Laboratories need to dry powders, extracts and small parts that scorch or oxidise in an ordinary oven. They need a floor-standing vacuum drying oven: a heated chamber that the user loads from the front, pumps down, watches while it dries, then vents with air or nitrogen. Each laboratory buys its own pump, which must stand within the oven's footprint.

The oven is rolled through 800 mm doorways and then parked. Spills happen, so whatever lies loose inside must lift out without tools, and surfaces are wiped with 70% ethanol. If temperature control fails, heating must stop by itself. Full vacuum is 101 kPa.

The maker is a laboratory-equipment firm of ordinary breadth. It machines, welds, works sheet and assembles, and it has suppliers for castings, mouldings, extrusions, forgings, rubber, glass, springs, electronics, finishes and catalogue parts.

| Need | Target or limit |
|---|---|
| Yearly volume | 300 |
| Chamber | at least 80 litres |
| Goods | at least three levels of 380 x 380 mm trays, 85 mm tall, 12 kg each |
| Working temperature | 50 to 180 °C |
| Pressure | 1 kPa absolute or lower |
| Any window | at most a quarter of its strength at full vacuum |
| Outside, all projections | 800 wide, 850 deep, 1,700 mm high |
| Mass, empty | at most 200 kg |
| Supply | 220 V, at most 12 A |
| Chamber door | opens at least 110°; latch worked by one hand, at most 30 N |
| Stability, parked, doors anywhere (IEC 61010-1) | 10° tilt; 250 N push at the top |
| Pump to be housed | 300 wide, 380 long, 400 mm high; KF 25 port |
| Vent gas connection | G1/4 female |

---

**What the vacuum and the trays ask for**

A 380 mm tray, with room for fingers and shelf edges, leads to a 444 mm shelf and a 450 mm square bore. At 447 mm deep the chamber holds 0.45 x 0.45 x 0.447 m = 90 litres. Four shelves at 106 mm pitch leave about 100 mm above each.

The atmosphere presses on the closed mouth, 458 mm square outside, with 0.101 x 458² = 21 kN. No hand latch should carry that. The latch only has to close the seal well enough for the pump to start.

**Where the pump goes, and what holds the vacuum**

| Choice | Alternative | Why it loses |
|---|---|---|
| Pump under the chamber | Pump beside it | 604 mm of lagged chamber plus a 300 mm pump is 904 mm, over the 800 limit |
| Square chamber | Cylinder | √(380² + 285²) = 475 mm bore takes three levels, where a 450 mm square takes four, and flat heaters have no seat |
| 4 mm wall with two rib hoops | Plain wall | At 4 mm it would see about 360 MPa; to match the ribbed wall's 63 MPa it needs nearly 10 mm, taking shell and hoops from 33 to about 60 kg |
| Heated walls | Heated shelves | Each shelf would need a plug to part before washing |
| Full-width pane as the seal | Steel door with a porthole | A porthole does not show every shelf |
| Pane floating on springs | Pane fixed in the door | The gasket's squeeze would drag door and hinges with it |

The hoops, 8 x 33 mm, leave at most 141 mm of bare wall. As a clamped strip that sees 0.101 x 141² / (2 x 4²) = 63 MPa. Corners and rib ends will see more, perhaps 120 MPa, an estimate to be tested.

**A pane that seals itself**

The pane is 540 mm square. Taken as loaded all over and held only at its edges, to allow for the soft gasket, 19 mm glass sees 0.287 x 0.101 x 540² / 19² = 23 MPa. Toughened glass is good for 120 MPa. By the same sum a 15 mm pane would see 38 MPa, over the 30 allowed.

Four springs, each squeezed 11 mm, push the pane on the gasket with about 90 N. The gasket's lip stands 3 mm above its land, so it touches first. Then the air takes over and the land carries the load. The pane can float 3 mm either way on shoulder bolts, so hinges and latch are bypassed. A 4 mm polycarbonate shield stands in front, with room air rising between it and the hot glass.

**A latch that stays where it is left**

The handle turns 90°. A crank with a 20 mm throw lifts a bolt 20 mm from behind a roller on the frame. Latched, the crank is at dead centre, so a pull on the bolt cannot turn it. The bolt's ramp, 4.5 mm deep over 12 mm, draws the door in. Disc springs at 440 N hold the handle by friction, about 2 x 0.15 x 440 x 10 / 130 = 10 N at the grip. The ramp adds a little.

**Heat, and stopping it**

Four 550 W mica heaters clamp to the side walls: 2,200 W / 220 V = 10 A. Aluminium spreaders, 3 mm thick, lead heat round to roof and floor. The controller pulses a solid-state relay from one thermocouple. A separate limiter reads a second one and drops a contactor. I rate the oven at 200 °C to leave room above 180.

The chamber stands on mica pads inside 40 mm of mineral wool, with a 15 mm collar of ceramic fibre board at the front. Its foot bolts have 10 mm holes for M8, so it can grow.

**Air paths**

Two pipes leave the back wall and drop through the deck to unions. One goes to the pump valve, whose KF 25 flange faces down into the pump bay. The other feeds the gauge and the vent valve. Both valves are quarter-turn ball valves.

**Rolling, then standing still**

Swivel castors trail 23 mm, so a front wheel can touch the floor as far back as 122 mm from the door's face. Two screw-down feet at 80 mm bring the tipping line forward and park the oven.

**Pieces and processes at 300 a year**

Most pieces are sheet, cut by laser because that needs no tool of its own. It asks for one bend radius, relieved corners and holes clear of bends, or drilled after folding.

| Pieces | Material | Process and what it asks |
|---|---|---|
| Cabinet, doors, covers | steel DC01, mostly 1.5 mm | laser, fold, weld, powder coat |
| Deck | S235, 4 mm | laser, fold, tap, weld, powder coat |
| Chamber, ribs, rails | stainless 304 | laser or saw, roll or fold, TIG; rounded corners |
| Shelves | stainless 304, 1.2 mm | punched, folded; metal left between holes |
| Castor bearers | S235 bar | sawn, tapped; stock sections |
| Gasket | silicone, 70 Shore A | compression moulded in one ring |
| Lagging; its front collar | mineral wool slab, 80 kg/m³; ceramic fibre board | cut by knife or saw; plain outlines |
| Handle; rose | aluminium 6061; acetal | milled; rounded inside corners |
| Spindle | 42CrMo4 | turned, flats milled |
| Crank, bolt | S355 | laser, the bolt's ramp ground; one thickness each |
| Roller, bolt guides | brass | turned |
| Knobs, end caps | ABS | injection moulded; draft, even walls |
| Key overlay | PET film | formed warm, windows routed |
| Shield | polycarbonate | routed; wide screw holes |

Bought: pane, heaters, thermocouples, valves, gauge, hose, unions, limiter, breaker, contactor, relay, power supply, hinges, push latch, castors and feet.

**Building from the floor up**

1. Weld and coat the cabinet; fit castors, feet, breaker and electrics.
2. Lay the floor lagging and pads. Lower in the welded chamber with heaters and sensors on, and bolt it down.
3. Fit unions, valves, pipes and gauge, then wire and fit the control strip.
4. Close the lagging; add the upper shell, gasket and trim.
5. Put in the shelves, hang the finished door, and fit the lower front and rear covers.

**Check against the brief**

- Yearly volume, 300: met; no process above needs more.
- Chamber: met, 90 litres.
- Trays: size met, with four levels and about 100 mm clear. Shelves are designed for 150 N each; sag to be tested.
- Temperature: rated 40 to 200 °C; evenness and warm-up under vacuum to be tested.
- 1 kPa: to be tested.
- Window: met, 23 of 120 MPa.
- Outside: met with the handle latched, as the oven is rolled: just under 700 wide over the hinges and a castor turned outward, 737 deep from handle to cable gland, 1,500 high. Unlatched, the handle points sideways and makes it 833 wide, so it must be latched before a doorway.
- Mass: not shown; the estimate is 197 kg of the 200 allowed. The 59 litres of mineral wool weigh 59 x 0.08 = 4.7 kg; in ceramic fibre board they would weigh 17.7 kg and make the oven 210 kg. Wiring and paint come out of the 3 kg left, so the first oven has to be weighed. The wider stance and the brakes must come out of it too, and what they add, and which pieces must get lighter to make room for it, has to be worked out before release.
- Supply: met, 10.2 A with the controls.
- Door: met, 180°. Latch estimated at 15 N; to be tested.
- Stability: missed. Lagged with fibre board, the oven would take 270 N forwards and 230 N sideways; the wool is 13 kg lighter, its centre about 319 mm behind the feet. So with the chamber door open it takes an estimated 12.2° but only 270 - 13 x 9.81 x 319 / 1,500 = 243 N forwards. With both doors folded right back it tips over castors turned inward, 271 mm from the middle, and takes 10.5° but only 230 - 13 x 9.81 x 271 / 1,500 = 207 N sideways. Front feet at the front castors' width and 20 mm behind the door's face, on arms below the doors, with those castors moved in to the feet's width, would add 197 x 9.81 x 60 / 1,500 = 77 N forwards. Sideways they would widen the stance by only 11 mm where the weight bears, worth 14 N, because the rear castors still turn inward; 43 x 1,500 / (197 x 9.81) = 33 mm is needed. How to widen the stance at the rear too, within the 200 kg allowed, has to be worked out, and rolling tested.
- Pump: met; the opening is over 370 mm wide and, below the push latch, over 470 mm high, and the floor between the bearers is 436 mm long. KF 25 is on the valve.
- Vent connection: met, G1/4.
- Overheat cut-out: to be tested.
- Loose fittings: met; the shelves lie free in their rails and slide straight out.
- Ethanol wipes: to be tested on the polycarbonate, ABS and resin pieces.

Two more trade-offs are mine. On plain rails an evenly loaded shelf would overbalance when drawn about 205 mm. So each rail is folded over the shelf's rim: a 16 mm lip, 1.5 mm above it, keeps the back of the shelf down. Drawn 300 mm, a shelf with 150 N on it presses up on the two lips with 150 x 93 / 125 = 112 N. A tray keeps 19 mm for fingers between itself and each lip. The rails have no stop, since the shelf must come out, so a loaded shelf can still be pulled right out, and beyond a third out it must be held. Lips and shelf have to be tested drawn, loaded and hot before release. The castors have no brakes, so the feet must be screwed down before the door is opened. The front pair must get brakes, but a pedal on their forks would have only 14 mm of air above it, too little for a toe. A brake that can be reached has to be worked out together with the feet, and tipping with the feet forgotten has to be tested.

**An oven that can tip**

The wider stance and the brakes are not in the model below yet. They hold up its release, since a toppling oven can hurt someone.

design.py (build123d, millimetres) builds the pieces and their assembly, and ends with product, the parts list, where each made piece names the folder of its shop programs. Its other words: bodies: what moves as one, the first standing still; joins: how the copies of a body hold; joints: a tree, each at 0 in the pose drawn; flexible: thin and springy; stops: copies that meet at the end of a range; loops: pins that close a linkage; followers: pushed along until they touch; springs: their two ends; order: each copy with the way it comes from, and how far; show: about six seconds of the product at work; along: threaded on before the wire is fixed; pushed: stays until it is moved on; carries: the load of its use; yearly: how many are made in a year; spec: the ratings, loads, sizes and flows of such a product; harnesses: wires and cables with their ends, holds and runs, cut to length. Part 1 of 3:

FILE: design.py
from collections import namedtuple
from math import cos, radians, sin, tan

from build123d import *


# Cabinet
HALF, DEPTH, HEIGHT = 335, 669, 1500
T, PLATE, DECK_T = 1.5, 3, 4  # panels, base, deck
INSIDE, BACK = HALF - T, DEPTH - T
FLANGE, FLANGE_SCREW = 22, HALF - 15
PILOT, CLEAR, SMALL_PILOT, SMALL_CLEAR = 3.3, 4.8, 2.7, 4.2  # holes for ST4.2 and ST3.5 tapping screws
CLINCH_HOLE = 5.4  # for M4 self-clinching nuts
BASE_Z, BASE_RIM, WAIST = 77, 18, 820
DECK_Z = WAIST - T
SIDE_Y, FRAME_Y, SEAM_Y = 60, 85, 140
BAY_X, BAY_TOP, BAY_GAP, BAY_DEPTH, PUSH_AT = 92, 640, 7, 54, (54, 611)
FINGER_AT, CATCH_TRAVEL, CATCH_HOLES, PACKER_T = (17, 560), (-1.8, 25), [(26.5, -14.5), (26.5, 14.5)], 10
PUSH_IN, PUSH_OUT = 0.24, 3.48  # degrees of the pump door that trip its latch, and that the latch opens it by
COIL = namedtuple("Coil", "wire outer free fitted turns")
CATCH_ROD, CATCH_ROD_L, CATCH_HEAD, CATCH_MAGNET, CATCH_SPRING = 8.5, 45, (12, 6), (10, 5), COIL(0.7, 8, 54, 21.5, 20)
PAWL_SIZE, PAWL_PIN, PAWL_THROW, PAWL_PLAY, TRACK_DEPTH = (3, 8, 1.5), 1, 2.3, 0.1, 1.6
STRAP_Y, STRAP_Z = 77, (107, 380)
WALL_X = BAY_X + 2 * T  # the partition: both straps of the fixed panel seat toward the right, so they cannot jam
CASTOR_X, CASTOR_Y, CASTOR_BOLTS, CASTOR_T, WHEEL_D, WHEEL_W, TRAIL = 294, (99, 600), 48, 4, 55, 28, 23
BEARER_W, BEARER_T, BEARER_THREAD = 65, (12, 20), 15  # front and rear
JACK_X, JACK_Y, JACK_D, JACK_PITCH, JACK_BASE, JACK_STUD, JACK_LIFT = 210, 80, 12, 1.75, (40, 10), (18, 98), 14  # levelling feet
HOSE_PORT_D, HOSE_PORT_Z = 60, (180, 480)  # for the pump's hoses and cord
BREAKER_Y, BREAKER_Z, BREAKER_HOLE = 135, 594, (30, 33)
BREAKER_DEPTH, BREAKER_H = 45, 70
ROCKER_TILT, ROCKER_PIN, ROCKER_STEM, ROCKER_STEM_L, RIDGE_SLOPE = 10, 3, 8, 22, 15
CLICK_D, CLICK_REACH, CLICK_TRAVEL, CLICK_SPRING = 5, 24, (-2, 0.5), COIL(0.6, 5, 16, 12, 8)  # the rocker's sprung plunger
CHASSIS_Z, CHASSIS_T, CHASSIS_Y, CHASSIS_PLAY = 140, 2, (400, 665), 2

# Chamber, about its axis
AXIS_Z, BORE, CORNER = 1160, 450, 32
WALL, RING_T, RING_W, WELD_GAP = 4, 8, 33, 0.2
SKIN = BORE / 2 + WALL
RING = SKIN + RING_W
LIP_Y, SEAT_Y, END_Y = 78, 87, 525
RIB_Y, BACK_RIB_Z, BACK_RIB_H = (236, 381), 75, 40
FOOT_X, FOOT_W, FOOT_TOE, FOOT_BOLT, PAD, PAD_T, WASHER_T = 225, 60, 42, 27, (74, 56, 11), 6, 1.6
HEATER_Y, HEATER_SIZE, STUD_PITCH = (165, 457), (110, 320, 4), 110
JACKET_T, JACKET_PLAY, LUG_T, LUG_L = 3, 0.4, 0.8, 22
PROBE_Y, PROBE_Z, PROBE_T = 519, (40, -40), 2
LAGGING, LAGGING_Y, COLLAR_T, PIPE_SLOT, WIRE_WAY = 40, (SEAT_Y + RING_T, END_Y + WALL + BACK_RIB_H), 15, 26, 25
GASKET_W, GASKET_H, GASKET_LIP, GASKET_STRETCH = 28, 17, 3, 1
GASKET_FOOT, GASKET_SHORE, GROWTH = 8, 70, 3.5  # the trim leaves the hot chamber and gasket room to grow
TRIM, TRIM_T, TRIM_SEAM, TRIM_SCREW = 286, 1, 188, 277
SHELF_Y, SHELF_W, SHELF_RIM, SHELF_T, SHELF_RIB = 90, 444, 14, 1.2, 4
RAIL_Y, RAIL_L, RAIL_W, RAIL_H, RAIL_LIP = 100, 415, 20, 18.5, 16  # put in crosswise, a shelf stops half way, its rib against the ledges
SHELF_L = END_Y - SHELF_Y
SHELF_Z = [-194 + 106 * k for k in range(4)]
MESH_AF, MESH_PITCH, MESH_COUNT = 17, (22, 19), (18, 21)

# Door, about the chamber's axis
DOOR_Z, DOOR_D = (828 - AXIS_Z, HEIGHT - AXIS_Z), 70
LINER_Y = DOOR_D - T
SHIELD, SHIELD_T, SHIELD_HOLE, CUSHION_T, WINDOW = (406, 480, 32), 4, 5.5, 1, (360, 432, 6)
GLASS, GLASS_R, GLASS_T, GLASS_Y, CHANNEL_T, CLIP_L = 270, 10, 19, 70, 1.5, 440
RETAINER, RETAINER_IN, RETAINER_T, RETAINER_SCREW = 297, 262, 2, 283
RETAINER_Y, LINER_IN = GLASS_Y + CHANNEL_T, RETAINER + 2
FLOAT, SPRING_D, SPRING_WIRE, SPRING_L, SPRING_FREE, SPRING_COILS = 3, 12, 1.2, 28, 39, 7
LEDGE_Y, LEDGE_Z, LEDGE_T, LEDGE_PAD, STILE_X = RETAINER_Y - SPRING_L, 250, 2, (25, 25, 6), 215
SHOULDER_L, SHOULDER_THREAD, VENT_Y = LEDGE_T + SPRING_L + RETAINER_T + FLOAT, 9, 27
HINGE = namedtuple("Hinge", "length knuckle leaf t hole_y hole_z hole")
DOOR_HINGE, BAY_HINGE = HINGE(85, 16, 42, 3, 30, (-28, 0, 28), 5.5), HINGE(60, 12, 28, 2, 20, (-18, 18), CLEAR)
HINGE_Z, HINGE_PLATE_T = 238, 5

# Latch: the handle turns a crank, which lifts a bolt from behind the keeper's roller
HANDLE_X, HANDLE_Z, HANDLE_L, HANDLE_W = 297, 83, 170, 30
HANDLE_OUT, GRIP_T, GRIP_R, HUB_DROP, CAP_T, HEEL_D, HEEL_GAP = 45, 18, 10, 19, 12, 18, 2
ROSE_W, ROSE_T, ROSE_DROP, HUB_L = 34, 12, 26, 24
ROSE_HOLES, ROSE_PILOT, BUSH_D, SPINDLE_THREAD = [(-5, -19), (5, -19)], (SMALL_PILOT, 9.5), 14, 16
SPINDLE_D, SPINDLE_FLATS, SOCKET_W, SOCKET_R, SOCKET_DEPTH, SPINDLE_PLAY = 12, 8, 12.5, 2.2, 12, 0.08
THROW, CRANK_Y, CRANK_W, CRANK_T, CRANK_PIN, CRANK_PIN_L = 20, 44.5, 20, 8, 10, 24
BRACKET_Y, BRACKET_T, STOP_W, STOP_L, STOP_REACH = 35, 4, 10, 17, 23
BOLT_W, BOLT_T, BOLT_PLAY, TONGUE_W, TONGUE_DROP, RAMP = 24, 6, 0.5, 12, 14, (12, 4.5)
GUIDE_Z, GUIDE_D, GUIDE_FOOT, GUIDE_BORE, GUIDE_WASHER = (46, 118), 8, 14, 4.3, 1.6
LATCH_COVER_Z, LATCH_COVER_T = (15, 149), 2
BOLT_Y = LINER_Y - GUIDE_WASHER - BOLT_T
GUIDE_L, GUIDE_SHOULDER = LINER_Y - BRACKET_Y, BOLT_Y - BOLT_PLAY - BRACKET_Y
SPINDLE_Y = -ROSE_T - SOCKET_DEPTH
SPINDLE_L = CRANK_Y + CRANK_T - 0.5 - SPINDLE_Y
SPINDLE_ROUND = (SOCKET_DEPTH + 0.5, CRANK_Y - SPINDLE_Y)
KEEPER_X, KEEPER_Z, KEEPER_W, KEEPER_H, KEEPER_T, KEEPER_SCREW = 312, 4, 22, 44, 2, 16
ROLLER_D, ROLLER_L, ROLLER_PIN, ROLLER_BORE, PIN_FIT = 8, 17, 4, 4.1, 0.03
ROLLER_Y = BOLT_Y - ROLLER_D / 2

# Control strip, about its middle
STRIP_Z, STRIP_H, STRIP_X, STRIP_Y, BAND, COVER_SCREW, COVER_LIP = 730, 176, 305, 9, 74, 278, 10
BULKHEAD_Y, BULKHEAD_Z, EAR_X, EAR_Z = SIDE_Y - T, (-110, 84), 294, 55
BULGE, MOULD_WALL, EAR_T = 8, 2.5, 3
FASCIA_X, FASCIA_T, FILM_T, PANE_T = 89, 4, 0.25, 1.5
PURGE_X, PUMP_X, GAUGE_X, GAUGE_D = -213, -112, -22, 49
KNOB_D, KNOB_H, KNOB_Y, KNOB_SEAT, KNOB_WALL, FLUTES, DISC_D, DISC_T = 66, 24, -10, 16, 3, 8, 48, 2
KNOB_HUB, STEM_FLAT, STEM_FLAT_L = 17, 3.5, 12
VALVE = namedtuple("Valve", "body ball bore tube reach")
PUMP_VALVE, PURGE_VALVE = VALVE(40, 28, 17, 25, 55), VALVE(32, 20, 8, 10, 36)
VALVE_Y, STEM_D, BONNET_D, TUBE_IN, KF_DROP = 100, 10, 20, 14, 65
PORT_Z, PIPE_Y, PURGE_RISE = -135, 642, 70
PUMP_TUBE, SMALL_TUBE = (25, 1.5, 50), (10, 1, 25)  # outside, wall, bend radius
G14, G14_PITCH, BONNET_PITCH, FITTING_AF, INLET_L = 13.16, 1.337, 1.5, 27, 28
GAUGE_Y, GAUGE_SHANK, SEAL_T, TEE_SOCKET, TEE_NECK = 37.5, 11, 3.2, 13, 5.5  # G1/4 gauge socket to EN 837-1
TEE_Y, TEE_L, TEE_BORE, TEE_BORE_L, TEE_RELIEF = GAUGE_Y + GAUGE_SHANK + SEAL_T - TEE_SOCKET, 80, 10.2, 48, (17.7, 2)
LIMITER_AT, LIMITER_BODY = (115, 42), (27, 18, 60)
DISPLAYS = [(200, 34, 72, 26), (200, 6, 72, 20), (185, -17, 42, 17), (141, 12, 5, 36)]  # x, z, width, height
PANE = [(161, -29), (239, -29), (239, 50), (161, 50), (161, 33), (135, 33), (135, -9), (161, -9)]
KEYS = {(19, 14, 2): [(148, -17), (251, 5), (251, -17), (285, -17)], (32, 14, 6.9): [(153, -53), (241, -53)],
        (13, 13, 6.4): [(188, -57), (206, -57)]}  # width, height and corner radius: places
KEY_AT = [at for places in KEYS.values() for at in places]
EMBOSS, EMBOSS_INSET, KEY_HOLE, KEY_TRAVEL, PLUNGER_D = 0.5, 0.1, 8, 0.3, 3.5
BOARD_AT, BOARD_SIZE, BOARD_T, STANDOFF = (217, -4), (166, 128), 1.6, 10
BOARD_Y, SWITCH_H = STRIP_Y + STANDOFF, STANDOFF + EMBOSS
SOCKETS = {"J1": (270, -52), "J2": (158, 34), "J3": (229, 50)}
BOARD_POSTS = [(141, 52), (245, 52), (292, 52), (292, -60), (139, -36), (175, -38), (224, -38), (270, -6)]

WAY = {sign + name: Vector(*[float(sign + "1") * (name == n) for n in "xyz"]) for sign in "+-" for name in "xyz"}
UP, DOWN = (Align.CENTER, Align.CENTER, Align.MIN), (Align.CENTER, Align.CENTER, Align.MAX)
CUT, BOTH = Mode.SUBTRACT, (-1, 1)
Flange = namedtuple("Flange", "way leg lip span", defaults=(None, 0, None))  # a lip turns inward, or outward if negative


def facing(way, points, frame=Location()):
    """Places whose z axis points that way."""
    return [frame * Location(Plane(p, WAY["+y" if "x" in way else "+x"], WAY[way])) for p in points]


def front(y):
    """A sketch plane in x and z that looks at the user."""
    return Plane.XZ.offset(-y)


# Places
OVEN, STRIP = Pos(0, 0, AXIS_Z), Pos(0, 0, STRIP_Z)
HALVES, QUARTERS = [OVEN * Rot(0, a, 0) for a in (0, 180)], [OVEN * Rot(0, a, 0) for a in (0, 90, 180, 270)]
UPPER_H = HEIGHT - T - WAIST
UPPER = Pos(0, 0, WAIST + UPPER_H / 2)
CASTORS = [Pos(s * CASTOR_X, y, BASE_Z) * Rot(0, 0, -90) for y in CASTOR_Y for s in BOTH]
JACKS = [Pos(s * JACK_X, JACK_Y) for s in BOTH]
FEET = [Pos(s * FOOT_X, y, DECK_Z + PAD_T) * Rot(0, 0, a) for y, a in ((RIB_Y[0], 180), (RIB_Y[1] + RING_T, 0)) for s in BOTH]
HEATERS = [OVEN * Pos(s * (SKIN + JACKET_T), y, 0) * Rot(90, 90 * s, 0) for s in (1, -1) for y in HEATER_Y]
HEATER_STUDS = [h * Pos(0, k * STUD_PITCH, -JACKET_T) for h in HEATERS for k in (-1, 0, 1)]
PROBES = [p * Rot(0, 0, 45) for p in facing("+x", [(SKIN, PROBE_Y, z) for z in PROBE_Z], OVEN)]  # on the bare chamber wall
CLAMP_NUTS = [stud * Pos(0, 0, JACKET_T + HEATER_SIZE[2] + T) for stud in HEATER_STUDS] + [p * Pos(0, 0, PROBE_T) for p in PROBES]
SHELVES = [OVEN * Pos(0, SHELF_Y + SHELF_L / 2, z) for z in SHELF_Z]
DOOR_HINGES = [OVEN * Pos(-HALF - DOOR_HINGE.knuckle / 2, (DOOR_D + FRAME_Y) / 2, s * HINGE_Z) for s in BOTH]
BAY_HINGES = [Pos(-HALF - BAY_HINGE.knuckle / 2, (BAY_DEPTH + SIDE_Y) / 2, z) for z in (170, 550)]
HINGE_PLATES = [p for s in BOTH for h in DOOR_HINGES for p in facing("+x", [(DOOR_HINGE.knuckle / 2 + T, s * DOOR_HINGE.hole_y, 0)], h)]
SPINDLE = OVEN * Pos(HANDLE_X, 0, HANDLE_Z) * Rot(90, 0, 0)
BRACKET = SPINDLE * Pos(0, 0, -BRACKET_Y)
STOPS = [BRACKET * Rot(0, 0, a) * Pos(s * (CRANK_W + STOP_W) / 2, -STOP_REACH) for a, s in ((0, -1), (90, 1))]
KEEPER = OVEN * Pos(KEEPER_X, FRAME_Y, KEEPER_Z)
ROLLER = OVEN * Pos(KEEPER_X, ROLLER_Y, KEEPER_Z) * Rot(0, 90, 0)
GUIDES = facing("+y", [(KEEPER_X, BRACKET_Y, z) for z in GUIDE_Z], OVEN)
SPRINGS = facing("+y", [(a * RETAINER_SCREW, LEDGE_Y, b * RETAINER_SCREW) for b in (1, -1) for a in BOTH], OVEN)
PUMP, PURGE = facing("-y", [(x, VALVE_Y, 0) for x in (PUMP_X, PURGE_X)], STRIP)
ELBOWS = facing("-y", [(x, PIPE_Y, 0) for x in (PUMP_X, GAUGE_X)], STRIP)
TEE, = facing("-y", [(GAUGE_X, TEE_Y, 0)], STRIP)
INLET, *HOSE_PORTS = facing("+y", [(PURGE_X, BACK, STRIP_Z)] + [(PUMP_X, BACK, z) for z in HOSE_PORT_Z])
PANEL_NUTS = [*facing("-y", [(x, BULKHEAD_Y, 0) for x in (PUMP_X, PURGE_X, GAUGE_X)], STRIP), INLET * Pos(0, 0, T)]
KNOBS = facing("-y", [(x, KNOB_Y, 0) for x in (PUMP_X, PURGE_X)], STRIP)
GAUGE, BOARD, LIMITER = facing("-y", [(GAUGE_X, GAUGE_Y, 0), (BOARD_AT[0], BOARD_Y + BOARD_T, BOARD_AT[1]),
                                      (LIMITER_AT[0], STRIP_Y - FILM_T, LIMITER_AT[1])], STRIP)
SWITCHES = facing("-y", [(x, BOARD_Y, z) for x, z in KEY_AT], STRIP)
POSTS = facing("+y", [(x, STRIP_Y, z) for x, z in BOARD_POSTS], STRIP)
END_CAPS = [h * Pos((HALF + STRIP_X) / 2, BULKHEAD_Y, 0) * Rot(90, 0, 0) for h in (STRIP, STRIP * Rot(0, 180, 0))]
BREAKER, = facing("+x", [(INSIDE - BREAKER_DEPTH, BREAKER_Y, BREAKER_Z)])
BREAKER_SCREWS = [Pos(0, s * 25) for s in BOTH]
CATCH, = facing("-x", [(WALL_X - PACKER_T, BAY_DEPTH, 595)])
CONTACTOR, RELAY, SUPPLY = Pos(265, 500, CHASSIS_Z), Pos(190, 590, CHASSIS_Z) * Rot(0, 0, 180), Pos(160, 490, CHASSIS_Z) * Rot(0, 0, -90)
GLAND, = facing("+y", [(285, CHASSIS_Y[1], CHASSIS_Z + 55)])
GROMMETS = [Pos(x, y, DECK_Z) for x, y in ((240, 540), (190, 540), (230, 350), (235, 280))]
EARTH_STUDS = [*facing("-x", [(INSIDE, 240, 720), (INSIDE, 220, 520)]), *facing("-z", [(200, 210, DECK_Z - DECK_T)]),
               *facing("+y", [(245, RIB_Y[0] + RING_T, 990)])]
CHASSIS_STUD = Pos(305, 440, CHASSIS_Z)
Stud = namedtuple("Stud", "on way at out")
BONDS = [
    (Stud("Deck-1", "+z", (-180, 640, DECK_Z), "-x"), Stud("Upper side-2", "+z", (-FLANGE_SCREW, 650, WAIST + T), "+x")),
    (Stud("Deck-1", "+z", (170, 640, DECK_Z), "+x"), Stud("Upper cover-1", "-y", (270, BACK, 950), "-z")),
    (Stud("Partition-1", "+x", (WALL_X + T, 600, 480), "-z"), Stud("Lower cover-1", "-y", (200, BACK, 480), "-z")),
    (Stud("Partition-1", "+x", (WALL_X + T, 130, 300), "-z"), Stud("Panel strap-2", "-x", (INSIDE - T, 61, 300), "-z")),
    (Stud("Partition-1", "+x", (WALL_X + T, 115, 645), "-y"), Stud("Bulkhead-1", "+y", (160, SIDE_Y, 648), "-x")),
    (Stud("Partition-1", "+x", (WALL_X + T, 140, 730), "-y"), Stud("Strip panel-1", "+y", (118, STRIP_Y + T, 680), "+z"))]
BOND_STUDS = [stud for pair in BONDS for stud in pair]
TIES = [*facing("-x", [(INSIDE, y, z) for y, z in ((600, 400), (440, 690), (180, 400), (280, 250), (520, 330), (380, 600))]),
        *facing("+x", [(WALL_X + T, y, z) for y, z in ((160, 560), (330, 250))]),
        *facing("-z", [(x, y, DECK_Z - DECK_T) for x, y in ((275, 200), (160, 200), (180, 420), (275, 420))])]


def bond_places(piece=""):
    return [facing(stud.way, [stud.at])[0] for stud in BOND_STUDS if stud.on.startswith(piece)]


def leaf_screws(hinges, size, side):
    return [p for h in hinges for p in facing("-x", [(size.knuckle / 2 - size.t, side * size.hole_y, z) for z in size.hole_z], h)]


SCREWS = {  # tapping screws, by what they hold
    "trim": facing("-y", [(s * x, FRAME_Y - TRIM_T, s * z) for s in BOTH for x, z in
                          [(x, TRIM_SCREW) for x in (-266, 0, 266)] + [(TRIM_SCREW, 0)]
                          + [(TRIM_SCREW, a * TRIM_SEAM + b * 10) for a in BOTH for b in BOTH]], OVEN),
    "glass": [p for q in QUARTERS for p in facing("+y", [(RETAINER_SCREW, RETAINER_Y + RETAINER_T, z) for z in (-180, 0, 180)], q)],
    "right reveal": facing("-x", [(STILE_X - T, 14, z) for s in BOTH for z in (s * 60, s * 180, s * 235)], HALVES[0]),
    "upper ledge": facing("-z", [(x, 14, LEDGE_Z) for x in (-150, -50, 50, 150)], HALVES[0]),
    "upper cover": facing("+y", [(s * FLANGE_SCREW, DEPTH, z) for s in BOTH for z in (-300, 0, 300)], UPPER),
    "lower cover": facing("+y", [(s * FLANGE_SCREW, DEPTH, z) for s in BOTH for z in (120, 440, 760)]),
    "right side": facing("+x", [(HALF, y, CHASSIS_Z + 10) for y in (427, 603)] + [(HALF, STRAP_Y, z) for z in STRAP_Z]),
    "partition": facing("-x", [(WALL_X - T, STRAP_Y, z) for z in (150, 500)]),
    "chassis": facing("+z", [(WALL_X + FLANGE, y, CHASSIS_Z) for y in (430, 640)]),
    "bulkhead": facing("-y", [(s * EAR_X, BULKHEAD_Y, 0) for s in BOTH], STRIP),
    "end caps": facing("-y", [(a * EAR_X, BULKHEAD_Y - EAR_T, b * EAR_Z) for a in BOTH for b in BOTH], STRIP),
    "strip": facing("-y", [(x, BULKHEAD_Y - T, BULKHEAD_Z[0] + 9) for x in (-250, 0, 250)], STRIP),
    "strip cover": facing("+z", [(k * COVER_SCREW, 30, WAIST) for k in (-1, 0, 1)]),
    "bay door leaves": leaf_screws(BAY_HINGES, BAY_HINGE, -1),
    "bay side leaves": leaf_screws(BAY_HINGES, BAY_HINGE, 1),
    "electrics": [CONTACTOR * Pos(s * 38, 0, 1) for s in BOTH] + [RELAY * Pos(s * 23.8, 0, 3) for s in BOTH]}
for turned, drawn in (("left reveal", "right reveal"), ("lower ledge", "upper ledge")):
    SCREWS[turned] = [HALVES[1] * OVEN.inverse() * p for p in SCREWS[drawn]]
DECK_SCREWS = [p for way in ("-x", "+x") for p in facing(way, [(WAY[way].X * HALF, 82, 786)])] + facing("+z", [(s * COVER_SCREW, 70, WAIST) for s in BOTH])
SHELL_SCREWS = facing("-z", [(s * FLANGE_SCREW, y, DECK_Z - DECK_T) for s in BOTH for y in (175, 400, 625)])
ROSE_SCREWS = facing("-z", [(*at, -T) for at in ROSE_HOLES], SPINDLE)
CATCH_SCREWS = [CATCH * Pos(*at, 2.5) for at in CATCH_HOLES]
GUIDE_SCREWS = [g * Pos(0, 0, GUIDE_L + LATCH_COVER_T) for g in GUIDES]
SHIELD_SCREWS = facing("-y", [(s * 192, -SHIELD_T - CUSHION_T, z) for s in BOTH for z in (-175, 0, 175)], OVEN)
KEEPER_SCREWS = facing("-y", [(0, -KEEPER_T, s * KEEPER_SCREW) for s in BOTH], KEEPER)
CASTOR_SCREWS = [p for c in CASTORS for p in facing("-z", [(a * CASTOR_BOLTS / 2, b * CASTOR_BOLTS / 2, -CASTOR_T) for a in BOTH for b in BOTH], c)]
FOOT_BOLTS = [f * Pos(0, FOOT_BOLT, WALL) for f in FEET]
SUPPLY_SCREWS = facing("-z", [(s * 19.5, 0, -CHASSIS_T) for s in BOTH], SUPPLY)  # they may enter its base 2 at most


# Features
def block(x, y, z, mode=Mode.ADD):
    with Locations((min(x), min(y), min(z))):
        Box(*[abs(b - a) for a, b in (x, y, z)], align=Align.MIN, mode=mode)


def rod(d, z0, z1, mode=Mode.ADD, at=Location()):
    with Locations(at * Pos(0, 0, min(z0, z1))):
        Cylinder(d / 2, abs(z1 - z0), align=UP, mode=mode)


def holes(places, d, frame=Location()):
    """Holes under fasteners, in a piece that stands at `frame`."""
    with Locations([frame.inverse() * p for p in places]):
        Cylinder(d / 2, 30, mode=CUT)


def span(half):
    return -half, half


def folded(web, x, y, z, *flanges, t=T):
    """Sheet on the `web` face of a box, with flanges on its other faces; the inside radius is t."""
    box = dict(x=x, y=y, z=z)
    full = [f.way for f in flanges if not f.span]

    def inset(way, by):
        return box[way[1]][1] - by if way[0] == "+" else box[way[1]][0] + by

    def band(way, a, b):
        return {way[1]: (inset(way, a), inset(way, b))}

    with BuildPart() as sheet:
        block(**box | band(web, 0, t))
        for way, leg, lip, part in flanges:
            along, = set("xyz") - {web[1], way[1]}
            leg = leg or box[web[1]][1] - box[web[1]][0]
            ends = part or [inset(s + along, 2 * t * (s + along in full)) for s in "-+"]
            block(**box | band(web, 0, t) | band(way, 0, 2 * t) | ({along: part} if part else {}), mode=CUT)
            for end, s in zip(part or (), BOTH):  # bend reliefs
                block(**box | band(way, 0, 3 * t) | {along: (end, end + s * t)}, mode=CUT)
            corner = {web[1]: inset(web, 0), way[1]: inset(way, 0), along: ends[0]}
            top = [(0, leg, 0), (-t, leg, 0)]
            if lip > 0:
                top = [(0, leg, 2 * t), (-lip, leg, 0), (-lip, leg - t, 0), (-t, leg - t, t)]
            if lip < 0:
                top = [(0, leg - t, t), (-lip, leg - t, 0), (-lip, leg, 0), (-t, leg, 2 * t)]
            outline = [(-3 * t, 0, 0), (0, 0, 2 * t), *top, (-t, t, t), (-3 * t, t, 0)]
            with BuildSketch(Plane([corner[n] for n in "xyz"], WAY[way], WAY[web].cross(WAY[way]))):
                add(rounded(outline))
            extrude(amount=ends[1] - ends[0], dir=WAY["+" + along])
            if not part:  # closed corners: one flange laps the other's edge
                wide = [inset(s + along, (t + 0.2) * (s + along in full and way[1] > along)) for s in "-+"]
                block(**band(web, 2 * t, leg - 2 * t * bool(lip)) | band(way, 0, t) | {along: wide})
    return sheet.part


def rounded(outline):
    """A polygon of (u, v, corner radius)."""
    with BuildSketch() as sketch:
        Polygon(*[p[:2] for p in outline], align=None)
        for u, v, r in outline:
            if r:
                fillet(sketch.vertices().sort_by_distance((u, v, 0))[0], r)
    return sketch.sketch


def mouth(beyond, mode=Mode.ADD):
    """The chamber's outside outline, grown by `beyond`."""
    RectangleRounded(2 * (SKIN + beyond), 2 * (SKIN + beyond), CORNER + WALL + beyond, mode=mode)


def slab(x, y, z):
    with BuildPart() as part:
        block(x, y, z)
    return part.part


def sleeve(bore, *steps):
    """Cylinders of (diameter, from, to) round a bore."""
    with BuildPart() as part:
        for step in steps:
            rod(*step)
        if bore:
            rod(bore, *span(DEPTH), CUT)
    return part.part


def pipe(points, d, wall, radius):
    with BuildPart() as part:
        with BuildLine() as path:
            FilletPolyline(*points, radius=radius)
        with BuildSketch(Plane(points[0], z_dir=Vector(points[1]) - Vector(points[0]))):
            Circle(d / 2)
            Circle(d / 2 - wall, mode=CUT)
        sweep(path=path.wire())
    return part.part


PAN = [Flange(w) for w in ("-z", "+z", "-x", "+x")]


# Lower cabinet
def make_base():
    with BuildPart() as base:
        add(folded("-z", span(INSIDE), (SIDE_Y, BACK - T), (BASE_Z, BASE_Z + BASE_RIM), *map(Flange, ("-y", "+y", "-x", "+x")), t=PLATE))
        holes(CASTOR_SCREWS, 6.6)
        holes([jack * Pos(0, 0, BASE_Z) for jack in JACKS], JACK_D + 1)
    return base.part


BEARER_HOLES = [(s * CASTOR_X + a * CASTOR_BOLTS / 2, b * CASTOR_BOLTS / 2, 0) for s in BOTH for a in BOTH for b in BOTH]
JACK_HOLES = [(s * JACK_X, JACK_Y - CASTOR_Y[0], 0) for s in BOTH]


def make_bearer(thickness):
    with BuildPart() as bearer:
        Box(2 * (INSIDE - 2 * PLATE) - 1, BEARER_W, thickness, align=UP)
        for point in BEARER_HOLES:
            rod(6, 0, BEARER_THREAD, CUT, Pos(point))
    return bearer.part


def make_front_bearer():
    with BuildPart() as bearer:
        add(make_bearer(BEARER_T[0]))
        holes(map(Pos, JACK_HOLES), JACK_D)
    return bearer.part


def make_rear_bearer():
    return make_bearer(BEARER_T[1])


def make_side(way, x, post_from):
    with BuildPart() as side:
        add(folded(way, x, (SIDE_Y, BACK), (BASE_Z, WAIST), Flange("-y", span=(post_from, WAIST - 8)),
                   Flange("+y", FLANGE, span=(BASE_Z + 23, WAIST - 8)), Flange("+z", FLANGE, span=(FRAME_Y + 2, BACK - 10))))
        holes(SCREWS["right side"] + SHELL_SCREWS + DECK_SCREWS[:2], CLEAR)
        holes(SCREWS["lower cover"] + SCREWS["bulkhead"] + SCREWS["end caps"] + SCREWS["bay side leaves"], PILOT)
    return side.part


def make_left_side():
    return make_side("-x", (-HALF, 11 - EAR_X), BASE_Z + 23)


def make_right_side():
    with BuildPart() as side:
        add(make_side("+x", (EAR_X - 11, HALF), STRIP_Z - STRIP_H / 2))
        with Locations((HALF, BREAKER_Y, BREAKER_Z)):
            Box(4 * T, *BREAKER_HOLE, mode=CUT)
    return side.part


def make_partition():
    foot = (CASTOR_Y[0] + 36, CASTOR_Y[1] - 36)
    with BuildPart() as wall:
        add(folded("-x", (WALL_X, WALL_X + FLANGE), (BAY_DEPTH + 1, BACK - 0.5), (BASE_Z + PLATE, DECK_Z - DECK_T),
                   Flange("-z", span=foot), Flange("+z")))
        for y, top in zip(zip(foot, (0, DEPTH)), (BASE_RIM, PLATE + BEARER_T[1])):
            block(span(HALF), y, (0, BASE_Z + top + 0.5), CUT)
        block(span(HALF), (0, SIDE_Y + 0.5), (STRIP_Z + BULKHEAD_Z[0] - 1, WAIST), CUT)
        holes(bond_places("Partition"), 4)
        holes(SCREWS["partition"], PILOT)
        holes(CATCH_SCREWS, SMALL_PILOT)
    return wall.part


def make_deck():
    with BuildPart() as deck:
        add(folded("+z", span(INSIDE), (SIDE_Y + 2, BACK - 2), (DECK_Z - 44, DECK_Z), *PAN[2:], t=DECK_T))
        for x, tube in ((PUMP_X, PUMP_TUBE), (GAUGE_X, SMALL_TUBE)):
            holes([Pos(x, PIPE_Y, DECK_Z)], tube[0] + 8)
        holes(SHELL_SCREWS, CLEAR)
        holes(DECK_SCREWS + bond_places("Deck"), 4)
        holes(FOOT_BOLTS, 10)
        holes(GROMMETS, 20)
    return deck.part


def make_breaker_bracket():
    with BuildPart() as bracket:
        add(folded("-z", span(30), span(BREAKER_H / 2), (-T, BREAKER_DEPTH), Flange("-x", lip=-16), Flange("+x", lip=-16)))
        holes(BREAKER_SCREWS, CLEAR)
    return bracket.part


def make_cover(name, z, vent_z):
    with BuildPart() as cover:
        block(span(HALF - 2), (BACK, DEPTH), z)
        with BuildSketch(front(DEPTH)):
            with Locations([(0, v) for v in vent_z]), GridLocations(25, 1, 19, 1):
                SlotOverall(70, 5, rotation=90)
        extrude(amount=T, mode=CUT)
        holes(SCREWS[name.lower()], CLEAR)
        holes(bond_places(name), 4)
        holes([GLAND], 34)
    return cover.part


def make_lower_cover():
    with BuildPart() as cover:
        add(make_cover("Lower cover", (BASE_Z + 2, WAIST - 1), (300, 640)))
        holes(HOSE_PORTS, HOSE_PORT_D)
        holes([INLET], BONNET_D + 0.5)
    return cover.part


def make_upper_cover():
    return make_cover("Upper cover", (WAIST + 1, HEIGHT - 2), (900, 1420))


def make_pump_door():
    with BuildPart() as door:  # the lip is the push latch's strike
        add(folded("-y", (-HALF, BAY_X - BAY_GAP), (0, BAY_DEPTH), (BASE_Z, BAY_TOP), *PAN[:3], Flange("+x", lip=16)))
        holes(SCREWS["bay door leaves"], PILOT)
        with BuildSketch(Plane.YZ.offset(BAY_X - BAY_GAP)):  # finger hold in the edge
            with Locations(FINGER_AT):
                SlotOverall(90, 18, rotation=90)
        extrude(amount=-T, mode=CUT)
    return door.part


def make_push_pad():
    with BuildPart() as pad:
        with BuildSketch(front(0)):
            SlotOverall(36, 18)
        extrude(amount=FILM_T)
    return pad.part


def make_latch_packer():  # brings the push latch's magnet onto the door's lip
    with BuildPart() as packer:
        with Locations((CATCH_HOLES[0][0], 0)):
            Box(25, 40, PACKER_T, align=DOWN)
        holes(CATCH_SCREWS, SMALL_CLEAR, CATCH)
    return packer.part


def make_fixed_panel():
    return folded("-y", (BAY_X, HALF), (0, BAY_DEPTH), (BASE_Z, BAY_TOP), *PAN[:3], Flange("+x", BULKHEAD_Y))


def make_panel_strap():
    with BuildPart() as strap:
        block((0, T), (35, STRAP_Y + 9), (STRAP_Z[0] - 10, 570))
        holes(facing("+x", [(0, STRAP_Y, z) for z in STRAP_Z]), PILOT)
        holes(SCREWS["partition"], CLEAR, Pos(WALL_X - T, 0))
        holes(bond_places("Panel strap"), 4, Pos(INSIDE - T, 0))
    return strap.part


def make_chassis():  # with paste under it, the solid-state relay's heat sink too
    with BuildPart() as tray:
        add(folded("-z", (WALL_X + T + CHASSIS_PLAY, INSIDE), CHASSIS_Y, (CHASSIS_Z - CHASSIS_T, CHASSIS_Z + 20), Flange("+y", 82), *PAN[2:], t=CHASSIS_T))
        holes(SCREWS["right side"] + SCREWS["electrics"], PILOT)
        with BuildSketch(Plane.XY.offset(CHASSIS_Z)):
            with Locations([(p.position.X, p.position.Y) for p in SCREWS["chassis"]]):
                SlotCenterToCenter(2 * CHASSIS_PLAY, CLEAR)
        extrude(amount=-CHASSIS_T, mode=CUT)
        holes(SUPPLY_SCREWS, 3.4)
        holes([CHASSIS_STUD], 4)
        holes([GLAND], 20.2)
    return tray.part


def make_chassis_rail():  # carries the chassis's left edge
    top = CHASSIS_Z - CHASSIS_T
    with BuildPart() as rail:
        add(folded("+z", (WALL_X + T, WALL_X + 32), (415, 655), (top - 20, top), Flange("-x")))
        holes(SCREWS["chassis"], PILOT)
    return rail.part


# Upper shell
def make_front_frame():
    with BuildPart() as frame:
        add(folded("-y", span(HALF), (FRAME_Y, SEAM_Y), span(HEIGHT - AXIS_Z), Flange("-z", 9), Flange("+z"), Flange("-x", lip=16), Flange("+x", lip=16)))
        with BuildSketch(front(FRAME_Y)):
            mouth(GASKET_W + GASKET_FOOT + GROWTH + 1)
        extrude(amount=-T, mode=CUT)
        holes(SCREWS["trim"], PILOT, OVEN)
        holes(KEEPER_SCREWS, CLEAR, OVEN)
        holes(leaf_screws(DOOR_HINGES, DOOR_HINGE, 1), 6, OVEN)
    return frame.part


def make_upper_side():
    with BuildPart() as side:
        add(folded("+x", (HALF - FLANGE, HALF), (SEAM_Y, BACK), span(UPPER_H / 2), *map(Flange, ("-z", "+z", "-y", "+y"))))
        for frame in (UPPER, UPPER * Rot(0, 180, 0)):  # one piece serves both sides
            holes(SHELL_SCREWS, PILOT, frame)
            holes(bond_places("Upper side"), 4, frame)
        holes(SCREWS["upper cover"], PILOT, UPPER)
    return side.part


def make_roof():
    return folded("+z", span(HALF), (SEAM_Y, BACK), (-FLANGE, 0), Flange("+y", span=span(HALF - FLANGE - 2)))


def make_roof_rail():  # laps and stiffens the seam between frame and roof
    return folded("+z", span(HALF - FLANGE - 1), (-14, 18), (-FLANGE, 0), Flange("+y"))


def make_hinge_plate():
    with BuildPart() as plate:
        Box(24, DOOR_HINGE.length, HINGE_PLATE_T, align=UP)
        holes([Pos(0, z) for z in DOOR_HINGE.hole_z], 5)
    return plate.part


def make_keeper_plate():
    with BuildPart() as plate:
        block((-10, HALF - 2 * T - KEEPER_X), (T, T + HINGE_PLATE_T), span(60))
        holes(KEEPER_SCREWS, 4, KEEPER)
    return plate.part


def make_trim(x, z):
    with BuildPart() as trim:
        block(x, (FRAME_Y - TRIM_T, FRAME_Y), z)
        with BuildSketch(front(FRAME_Y)):
            mouth(GASKET_W + GROWTH)
        extrude(amount=TRIM_T, mode=CUT)
        holes(SCREWS["trim"], CLEAR, OVEN)
    return trim.part


def make_head_trim():
    return make_trim(span(TRIM), (TRIM_SEAM + 0.4, TRIM))


def make_side_trim():
    return make_trim((SKIN, TRIM), span(TRIM_SEAM))


# Chamber: the seam, back, flange and pipes are welded vacuum-tight; ribs, rails and feet are stitched
def make_chamber():
    with BuildPart() as shell:
        with BuildSketch(front(END_Y)):
            mouth(0)
            mouth(-WALL, CUT)
        extrude(amount=END_Y - LIP_Y)
    return shell.part


def make_chamber_back():
    with BuildPart() as back:
        with BuildSketch(front(END_Y)):
            mouth(0)
            for x, tube in ((PUMP_X, PUMP_TUBE), (GAUGE_X, SMALL_TUBE)):
                with Locations((x, PORT_Z)):
                    Circle((tube[0] + WELD_GAP) / 2, mode=CUT)
        extrude(amount=-WALL)
    return back.part


def make_chamber_flange():
    with BuildPart() as flange:
        with BuildSketch(front(0)):
            mouth(RING_W)
            mouth(WELD_GAP / 2, CUT)
        extrude(amount=-RING_T)
    return flange.part


def make_corner_rib():  # four make a hoop
    with BuildPart() as rib:
        add(make_chamber_flange())
        block((0, RING), (0, RING_T), (0, RING), Mode.INTERSECT)
    return rib.part


def make_back_rib():
    return slab(span(BORE / 2), (0, BACK_RIB_H), span(RING_T / 2))


def make_chamber_foot():
    with BuildPart() as foot:
        add(folded("-y", span(FOOT_W / 2), (0, FOOT_TOE), (0, 102), Flange("-z"), t=WALL))
        holes([Pos(0, FOOT_BOLT)], 10)
        holes(facing("-y", [(a * 15, 0, 70 + b * 6) for a in BOTH for b in BOTH]), 6)  # for wire ties
    return foot.part


def make_foot_pad():
    with BuildPart() as pad:
        with BuildSketch():
            with Locations((0, FOOT_TOE / 2)):
                RectangleRounded(*PAD)
        extrude(amount=-PAD_T)
        holes([Pos(0, FOOT_BOLT)], 10)
    return pad.part


def make_heater_clamp():
    with BuildPart() as clamp:
        add(folded("-z", span(HEATER_SIZE[0] / 2), span(HEATER_SIZE[1] / 2 - 22), (0, 12), *PAN[2:]))
        holes([Pos(0, k * STUD_PITCH) for k in (-1, 0, 1)], 5.5)
    return clamp.part


def make_heat_spreader():  # leads a heater's heat round to the roof and the floor
    with BuildPart() as jacket:
        with BuildSketch(front(0)):
            with Locations((-JACKET_PLAY, 0)):
                mouth(JACKET_PLAY + JACKET_T)
                mouth(JACKET_PLAY, CUT)
        extrude(amount=HEATER_SIZE[0] / 2, both=True)
        block((-RING, 10), span(RING), span(RING), CUT)
        holes(facing("+x", [(SKIN, 0, k * STUD_PITCH) for k in (-1, 0, 1)]), 8)
    return jacket.part


def make_rail():
    # The lip over the shelf's rim keeps a drawn shelf from overbalancing
    return folded("-z", (BORE / 2 - RAIL_W, BORE / 2), span(RAIL_L / 2), (-T, RAIL_H - T), Flange("+x", lip=RAIL_LIP))


def mesh_rows():
    """The first hole of each staggered row."""
    (px, py), (nx, ny) = MESH_PITCH, MESH_COUNT
    return [((j % 2 - nx + 0.5) * px / 2, (j - (ny - 1) / 2) * py) for j in range(ny)]


def shelf_tray():
    with BuildPart() as tray:
        add(folded("-z", span(SHELF_W / 2), span(SHELF_L / 2), (0, SHELF_RIM), *map(Flange, ("-y", "+y", "-x", "+x")), t=SHELF_T))
        with GridLocations(SHELF_W, SHELF_L, 2, 2):  # open corners drain
            Box(4 * SHELF_T, 4 * SHELF_T, 3 * SHELF_RIM, mode=CUT)
    return tray.part


def make_shelf():
    punch = make_hexagon(MESH_AF, 3 * SHELF_T)
    with BuildPart() as shelf:
        add(shelf_tray())
        with Locations([(x + i * MESH_PITCH[0], y, -SHELF_T) for x, y in mesh_rows() for i in range(MESH_COUNT[0])]):
            add(punch, rotation=(0, 0, 30), mode=CUT)
    return shelf.part


def make_shelf_rib():
    return slab(span(10), span(SHELF_L / 2 - 3), (-SHELF_RIB, 0))


def drop_path(fitting):
    """From a port in the back wall, down through the deck into a union elbow."""
    port = AXIS_Z + PORT_Z - STRIP_Z
    return [(0, END_Y, port), (0, PIPE_Y, port), (0, PIPE_Y, fitting.reach - TUBE_IN)]


def straight(start, end):
    return sleeve(SMALL_TUBE[0] - 2 * SMALL_TUBE[1], (SMALL_TUBE[0], start, end))


PUMP_PATH, GAUGE_PATH = drop_path(PUMP_VALVE), drop_path(PURGE_VALVE)
PURGE_PATH = [(GAUGE_X, 0, 6), (GAUGE_X, 0, PURGE_RISE), (PURGE_X, 0, PURGE_RISE), (PURGE_X, 0, PURGE_VALVE.reach - TUBE_IN)]


def make_pump_pipe():
    return pipe(PUMP_PATH, *PUMP_TUBE)


def make_gauge_pipe():
    return pipe(GAUGE_PATH, *SMALL_TUBE)


def make_purge_pipe():
    return pipe(PURGE_PATH, *SMALL_TUBE)


def make_gauge_line():
    return straight(PURGE_VALVE.reach - TUBE_IN, PIPE_Y - TEE_Y - TEE_L + 8)


def make_inlet_pipe():
    return straight(VALVE_Y + PURGE_VALVE.reach - TUBE_IN - BACK, TUBE_IN - INLET_L)


def make_gauge_tee():  # its threaded nose takes a panel nut, and the gauge's sealing ring lies on the socket's flat floor
    nose = TEE_Y - SIDE_Y
    with BuildPart() as tee:
        add(Pos(0, 0, -TEE_L) * make_hexagon(FITTING_AF, TEE_L + nose))
        rod(TEE_RELIEF[0], nose, 0)
        rod(BONNET_D, nose + TEE_RELIEF[1], 0)
        chamfer(tee.edges().sort_by(Axis.Z)[-1], 1)
        rod(G14, -TEE_SOCKET, 0, CUT)
        rod(TEE_NECK, -TEE_L, 0, CUT)
        rod(TEE_BORE, -TEE_L, TEE_BORE_L - TEE_L, CUT)
        with Locations((0, 0, TEE_BORE_L - TEE_L)):  # the drill's point
            Cone(TEE_BORE / 2, 0, TEE_BORE / 2 / tan(radians(59)), align=UP, mode=CUT)
        rod(TEE_BORE, 0, FITTING_AF, CUT, Pos(0, 0, TEE_Y - VALVE_Y) * Rot(-90, 0, 0))
    return tee.part


LAGGING_SPLIT = PORT_Z + PIPE_SLOT / 2


def make_side_insulation():
    return slab(span(LAGGING / 2), LAGGING_Y, (DECK_Z - AXIS_Z, RING))


def make_top_insulation():
    return slab(span(RING + LAGGING), (LAGGING_Y[0], LAGGING_Y[1] + LAGGING), (0, LAGGING))


def foot_notches():
    """Open to the sides; they locate the pads."""
    with BuildSketch() as notches:
        with Locations([(s * RING, y) for s in BOTH for y in (RIB_Y[0] - FOOT_TOE / 2, RIB_Y[1] + RING_T + FOOT_TOE / 2)]):
            RectangleRounded(2 * (RING - FOOT_X) + PAD[0] + 1, PAD[1] + 1, PAD[2])
    return notches.sketch


def make_floor_insulation():
    with BuildPart() as board:
        block(span(RING), LAGGING_Y, (0, LAGGING))
        with BuildSketch():
            add(foot_notches())
            with Locations([grommet * Pos(0, 0, -DECK_Z) for grommet in GROMMETS]):
                Circle(WIRE_WAY / 2)
        extrude(amount=LAGGING, mode=CUT)
    return board.part


def make_front_insulation():  # half a collar behind the flange
    with BuildPart() as collar:
        block((0, RING), span(COLLAR_T / 2), (DECK_Z + LAGGING - AXIS_Z, RING))
        with BuildSketch(front(0)):
            mouth(0.3)
        extrude(amount=COLLAR_T, both=True, mode=CUT)
    return collar.part


def pipe_notches():
    with BuildSketch() as notches:
        with Locations([(x, LAGGING_SPLIT) for x in (PUMP_X, GAUGE_X)]):
            SlotCenterToCenter(PIPE_SLOT + 10, PIPE_SLOT, rotation=90)
    return notches.sketch


def make_port_insulation():
    with BuildPart() as board:
        block(span(RING + LAGGING), (DECK_Z - AXIS_Z, LAGGING_SPLIT), (-LAGGING, 0))
        extrude(pipe_notches(), -LAGGING, mode=CUT)
    return board.part


def make_back_insulation():
    return slab(span(RING + LAGGING), (LAGGING_SPLIT, RING), (-LAGGING, 0))


def make_gasket():
    """The leaning lip gives the first seal, the land bears the vacuum, and the foot lies behind the trim."""
    w, h, foot = GASKET_W + GASKET_STRETCH, GASKET_H, SEAT_Y - FRAME_Y
    lip = [(16, h - GASKET_LIP, 0), (22, h + GASKET_LIP - 1, 0), (21, h + GASKET_LIP, 0), (14, h - GASKET_LIP + 1, 0)]
    with BuildPart() as gasket:
        with BuildSketch(mode=Mode.PRIVATE) as bore:
            mouth(-GASKET_STRETCH)
        with BuildSketch(Plane.XZ.shift_origin((SKIN - GASKET_STRETCH, 0, 0))):
            add(rounded([(0, 0, 0), (w + GASKET_FOOT, 0, 0), (w + GASKET_FOOT, foot, 0), (w, foot, 0), (w - 0.5, h - GASKET_LIP, 4),
                         *lip, (13, h, 0), (0, h, 2)]))
        sweep(path=bore.wire())
    return gasket.part


# Door
def door_vents(z, t):
    """Room air rises through pan and ledges, between the shield and the hot glass."""
    with Locations((0, VENT_Y, z)), GridLocations(100, 1, 5, 1), GridLocations(10, 1, 8, 1):
        Box(5, 16, t, align=UP, mode=CUT)


def make_door_pan():
    with BuildPart() as pan:
        add(folded("-y", span(HALF), (0, DOOR_D), DOOR_Z, *PAN))
        with BuildSketch(front(T)):
            RectangleRounded(*WINDOW)
        extrude(amount=T, mode=CUT)
        for z in (DOOR_Z[0], DOOR_Z[1] - T):
            door_vents(z, T)
        holes(SHIELD_SCREWS, CLINCH_HOLE, OVEN)
        holes([SPINDLE], SPINDLE_D + 2, OVEN)
        holes(ROSE_SCREWS, SMALL_CLEAR, OVEN)
        holes(leaf_screws(DOOR_HINGES, DOOR_HINGE, -1), 6, OVEN)
    return pan.part


def make_door_liner():
    y = (LINER_Y, DOOR_D)
    with BuildPart() as liner:
        block(span(INSIDE), y, (DOOR_Z[0] + T, DOOR_Z[1] - T))
        block(span(LINER_IN), y, span(LINER_IN), CUT)
        block((0, KEEPER_X + KEEPER_W / 2 + 2), y, (KEEPER_Z - 11 - THROW, LATCH_COVER_Z[0]), CUT)  # lets the keeper in
        block((0, HALF), y, LATCH_COVER_Z, CUT)  # the latch goes in here
    return liner.part


def make_latch_cover():
    with BuildPart() as cover:
        block((LINER_IN, INSIDE - 0.5), (LINER_Y, LINER_Y + LATCH_COVER_T), (LATCH_COVER_Z[0] + 0.5, LATCH_COVER_Z[1] - 0.5))
        holes(GUIDE_SCREWS, CLEAR, OVEN)
    return cover.part


def make_door_ledge():  # welded to pan and liner, it closes a box that keeps the door from twisting
    with BuildPart() as ledge:
        with BuildSketch(Plane.YZ):
            y, z, t = LEDGE_Y, LEDGE_Z, LEDGE_T
            add(rounded([(T, z - 20, 0), (T + t, z - 20, 0), (T + t, z, t), (y, z, 2 * t), (y, LINER_IN, t), (LINER_Y, LINER_IN, 0),
                         (LINER_Y, LINER_IN + t, 0), (y - t, LINER_IN + t, 2 * t), (y - t, z + t, t), (T, z + t, 2 * t)]))
        extrude(amount=RETAINER, both=True)
        door_vents(LEDGE_Z, LEDGE_T)
        holes(SCREWS["upper ledge"], CLEAR, OVEN)
        holes(SPRINGS, 8.6, OVEN)
    return ledge.part

def make_ledge_pad():  # a shoulder bolt seats on it
    with BuildPart() as pad:
        Box(*LEDGE_PAD, align=UP)
        Hole(6 / 2)
    return pad.part


def make_door_rail():  # takes the ledge's screws
    with BuildPart() as rail:
        add(folded("-y", span(165), (T, 22), (LEDGE_Z + LEDGE_T, LEDGE_Z + LEDGE_T + 20), Flange("-z")))
        holes(SCREWS["upper ledge"], PILOT, OVEN)
    return rail.part


def make_door_stile():
    with BuildPart() as stile:
        add(folded("-y", (STILE_X, STILE_X + 20), (T, 24), span(LEDGE_Z - 5), Flange("-x")))
        for s in BOTH:  # clears the ledges' flanges
            block(span(HALF), (0, 6), (s * (LEDGE_Z - 25), s * LEDGE_Z), CUT)
        holes(SCREWS["right reveal"], PILOT, OVEN)
    return stile.part


def make_reveal():
    with BuildPart() as reveal:
        block((STILE_X - T, STILE_X), (5, LEDGE_Y), span(LEDGE_Z - 1))
        holes(SCREWS["right reveal"], CLEAR, OVEN)
    return reveal.part


def make_shield():
    with BuildPart() as shield:
        with BuildSketch():
            RectangleRounded(*SHIELD)
        extrude(amount=SHIELD_T)
        holes(SHIELD_SCREWS, SHIELD_HOLE, OVEN * Rot(90, 0, 0))
    return shield.part


def make_shield_gasket():
    with BuildPart() as gasket:
        with BuildSketch():
            RectangleRounded(*SHIELD)
            RectangleRounded(*WINDOW, mode=CUT)
        extrude(amount=CUSHION_T)
        holes(SHIELD_SCREWS, 4.5, OVEN * Rot(90, 0, 0))
    return gasket.part


def make_door_glass():  # toughened: full vacuum takes less than a quarter of its strength
    with BuildPart() as glass:
        with BuildSketch():
            RectangleRounded(2 * GLASS, 2 * GLASS, GLASS_R)
        extrude(amount=GLASS_T)
    return glass.part


def make_glass_channel():  # its cheeks are squeezed 0.25 each
    with BuildPart() as channel:
        block((RETAINER_IN, GLASS + 2), (GLASS_Y - GLASS_T - CHANNEL_T, RETAINER_Y), span(CLIP_L / 2))
        chamfer(channel.edges().filter_by(Axis.Z).group_by(Axis.X)[-1], 1)
        block((0, GLASS), (GLASS_Y - GLASS_T + 0.25, GLASS_Y - 0.25), span(CLIP_L), CUT)
    return channel.part


def make_glass_clip():
    with BuildPart() as clip:
        add(folded("-y", (RETAINER_IN, GLASS + 2 + T), (GLASS_Y - GLASS_T - CHANNEL_T - T, RETAINER_Y), span(CLIP_L / 2), Flange("+x", lip=-18)))
        holes(SCREWS["glass"], PILOT, OVEN)
    return clip.part


def make_glass_frame():
    with BuildPart() as frame:
        with BuildSketch(front(RETAINER_Y)):
            RectangleRounded(2 * RETAINER, 2 * RETAINER, 3)
            RectangleRounded(2 * RETAINER_IN, 2 * RETAINER_IN, 3, mode=CUT)
        extrude(amount=-RETAINER_T)
        holes(SCREWS["glass"], CLEAR, OVEN)
        holes([p * Pos(0, 0, SPRING_L) for p in SPRINGS], 8.6, OVEN)
    return frame.part


# Latch; the pieces on the spindle have z along it, from the door's face
def arch(width, drop):
    """Round above the spindle, square below it."""
    return rounded([(-width / 2, -drop, 3), (width / 2, -drop, 3), (width / 2, 0, 0), (-width / 2, 0, 0)]) + Circle(width / 2, mode=Mode.PRIVATE)


def grip_bar():
    with BuildPart() as bar:
        with BuildSketch(Plane.XY.offset(HANDLE_OUT)):
            with Locations((0, -HANDLE_L / 2)):
                SlotCenterToCenter(HANDLE_L, HANDLE_W, rotation=90)
        extrude(amount=-GRIP_T)
        fillet(bar.edges().group_by(Axis.Z)[-1], GRIP_R)
    return bar.part


def make_handle():
    with BuildPart() as handle:
        add(grip_bar())
        with BuildSketch(Plane.XY.offset(ROSE_T)):
            add(arch(HANDLE_W, HUB_L))
        extrude(amount=HANDLE_OUT - GRIP_T - ROSE_T)
        rod(HEEL_D, HEEL_GAP, HANDLE_OUT - GRIP_T, at=Pos(0, -HANDLE_L))
        block(span(HANDLE_W), (-HUB_DROP, HANDLE_W), (HANDLE_OUT - CAP_T, HANDLE_OUT), CUT)
        with BuildSketch(Plane.XY.offset(ROSE_T)):  # the spindle's flats carry both the turn and a pull on the grip
            RectangleRounded(SOCKET_W, SPINDLE_FLATS, SOCKET_R)
        extrude(amount=SOCKET_DEPTH, mode=CUT)
        Hole(5.5 / 2)
    return handle.part


def make_handle_cap():
    with BuildPart() as cap:
        add(grip_bar())
        block(span(HANDLE_W), (1.5 - HUB_DROP, HANDLE_W), (HANDLE_OUT - CAP_T, HANDLE_OUT), Mode.INTERSECT)
        rod(16, 0, HANDLE_OUT - CAP_T + 7, CUT)  # covers the spindle's screw
    return cap.part


def make_rose():
    with BuildPart() as rose:
        with BuildSketch():
            add(arch(ROSE_W, ROSE_DROP))
        extrude(amount=ROSE_T)
        Hole(SPINDLE_D / 2)
        for screw in ROSE_HOLES:
            rod(ROSE_PILOT[0], 0, ROSE_PILOT[1], CUT, Pos(*screw))
    return rose.part


def make_spindle():
    with BuildPart() as spindle:
        rod(SPINDLE_D - SPINDLE_PLAY, -SPINDLE_L, 0)
        chamfer(spindle.edges().filter_by(GeomType.CIRCLE), 0.5)
        for s in BOTH:
            flat = (s * (SPINDLE_FLATS - SPINDLE_PLAY) / 2, s * SPINDLE_D)
            block(span(SPINDLE_D), flat, (0, -SPINDLE_ROUND[0]), CUT)
            block(flat, span(SPINDLE_D), (-SPINDLE_ROUND[1], -SPINDLE_L), CUT)
        rod(5, -SPINDLE_THREAD, 0, CUT)
        rod(5, -SPINDLE_L, SPINDLE_THREAD - SPINDLE_L, CUT)
    return spindle.part
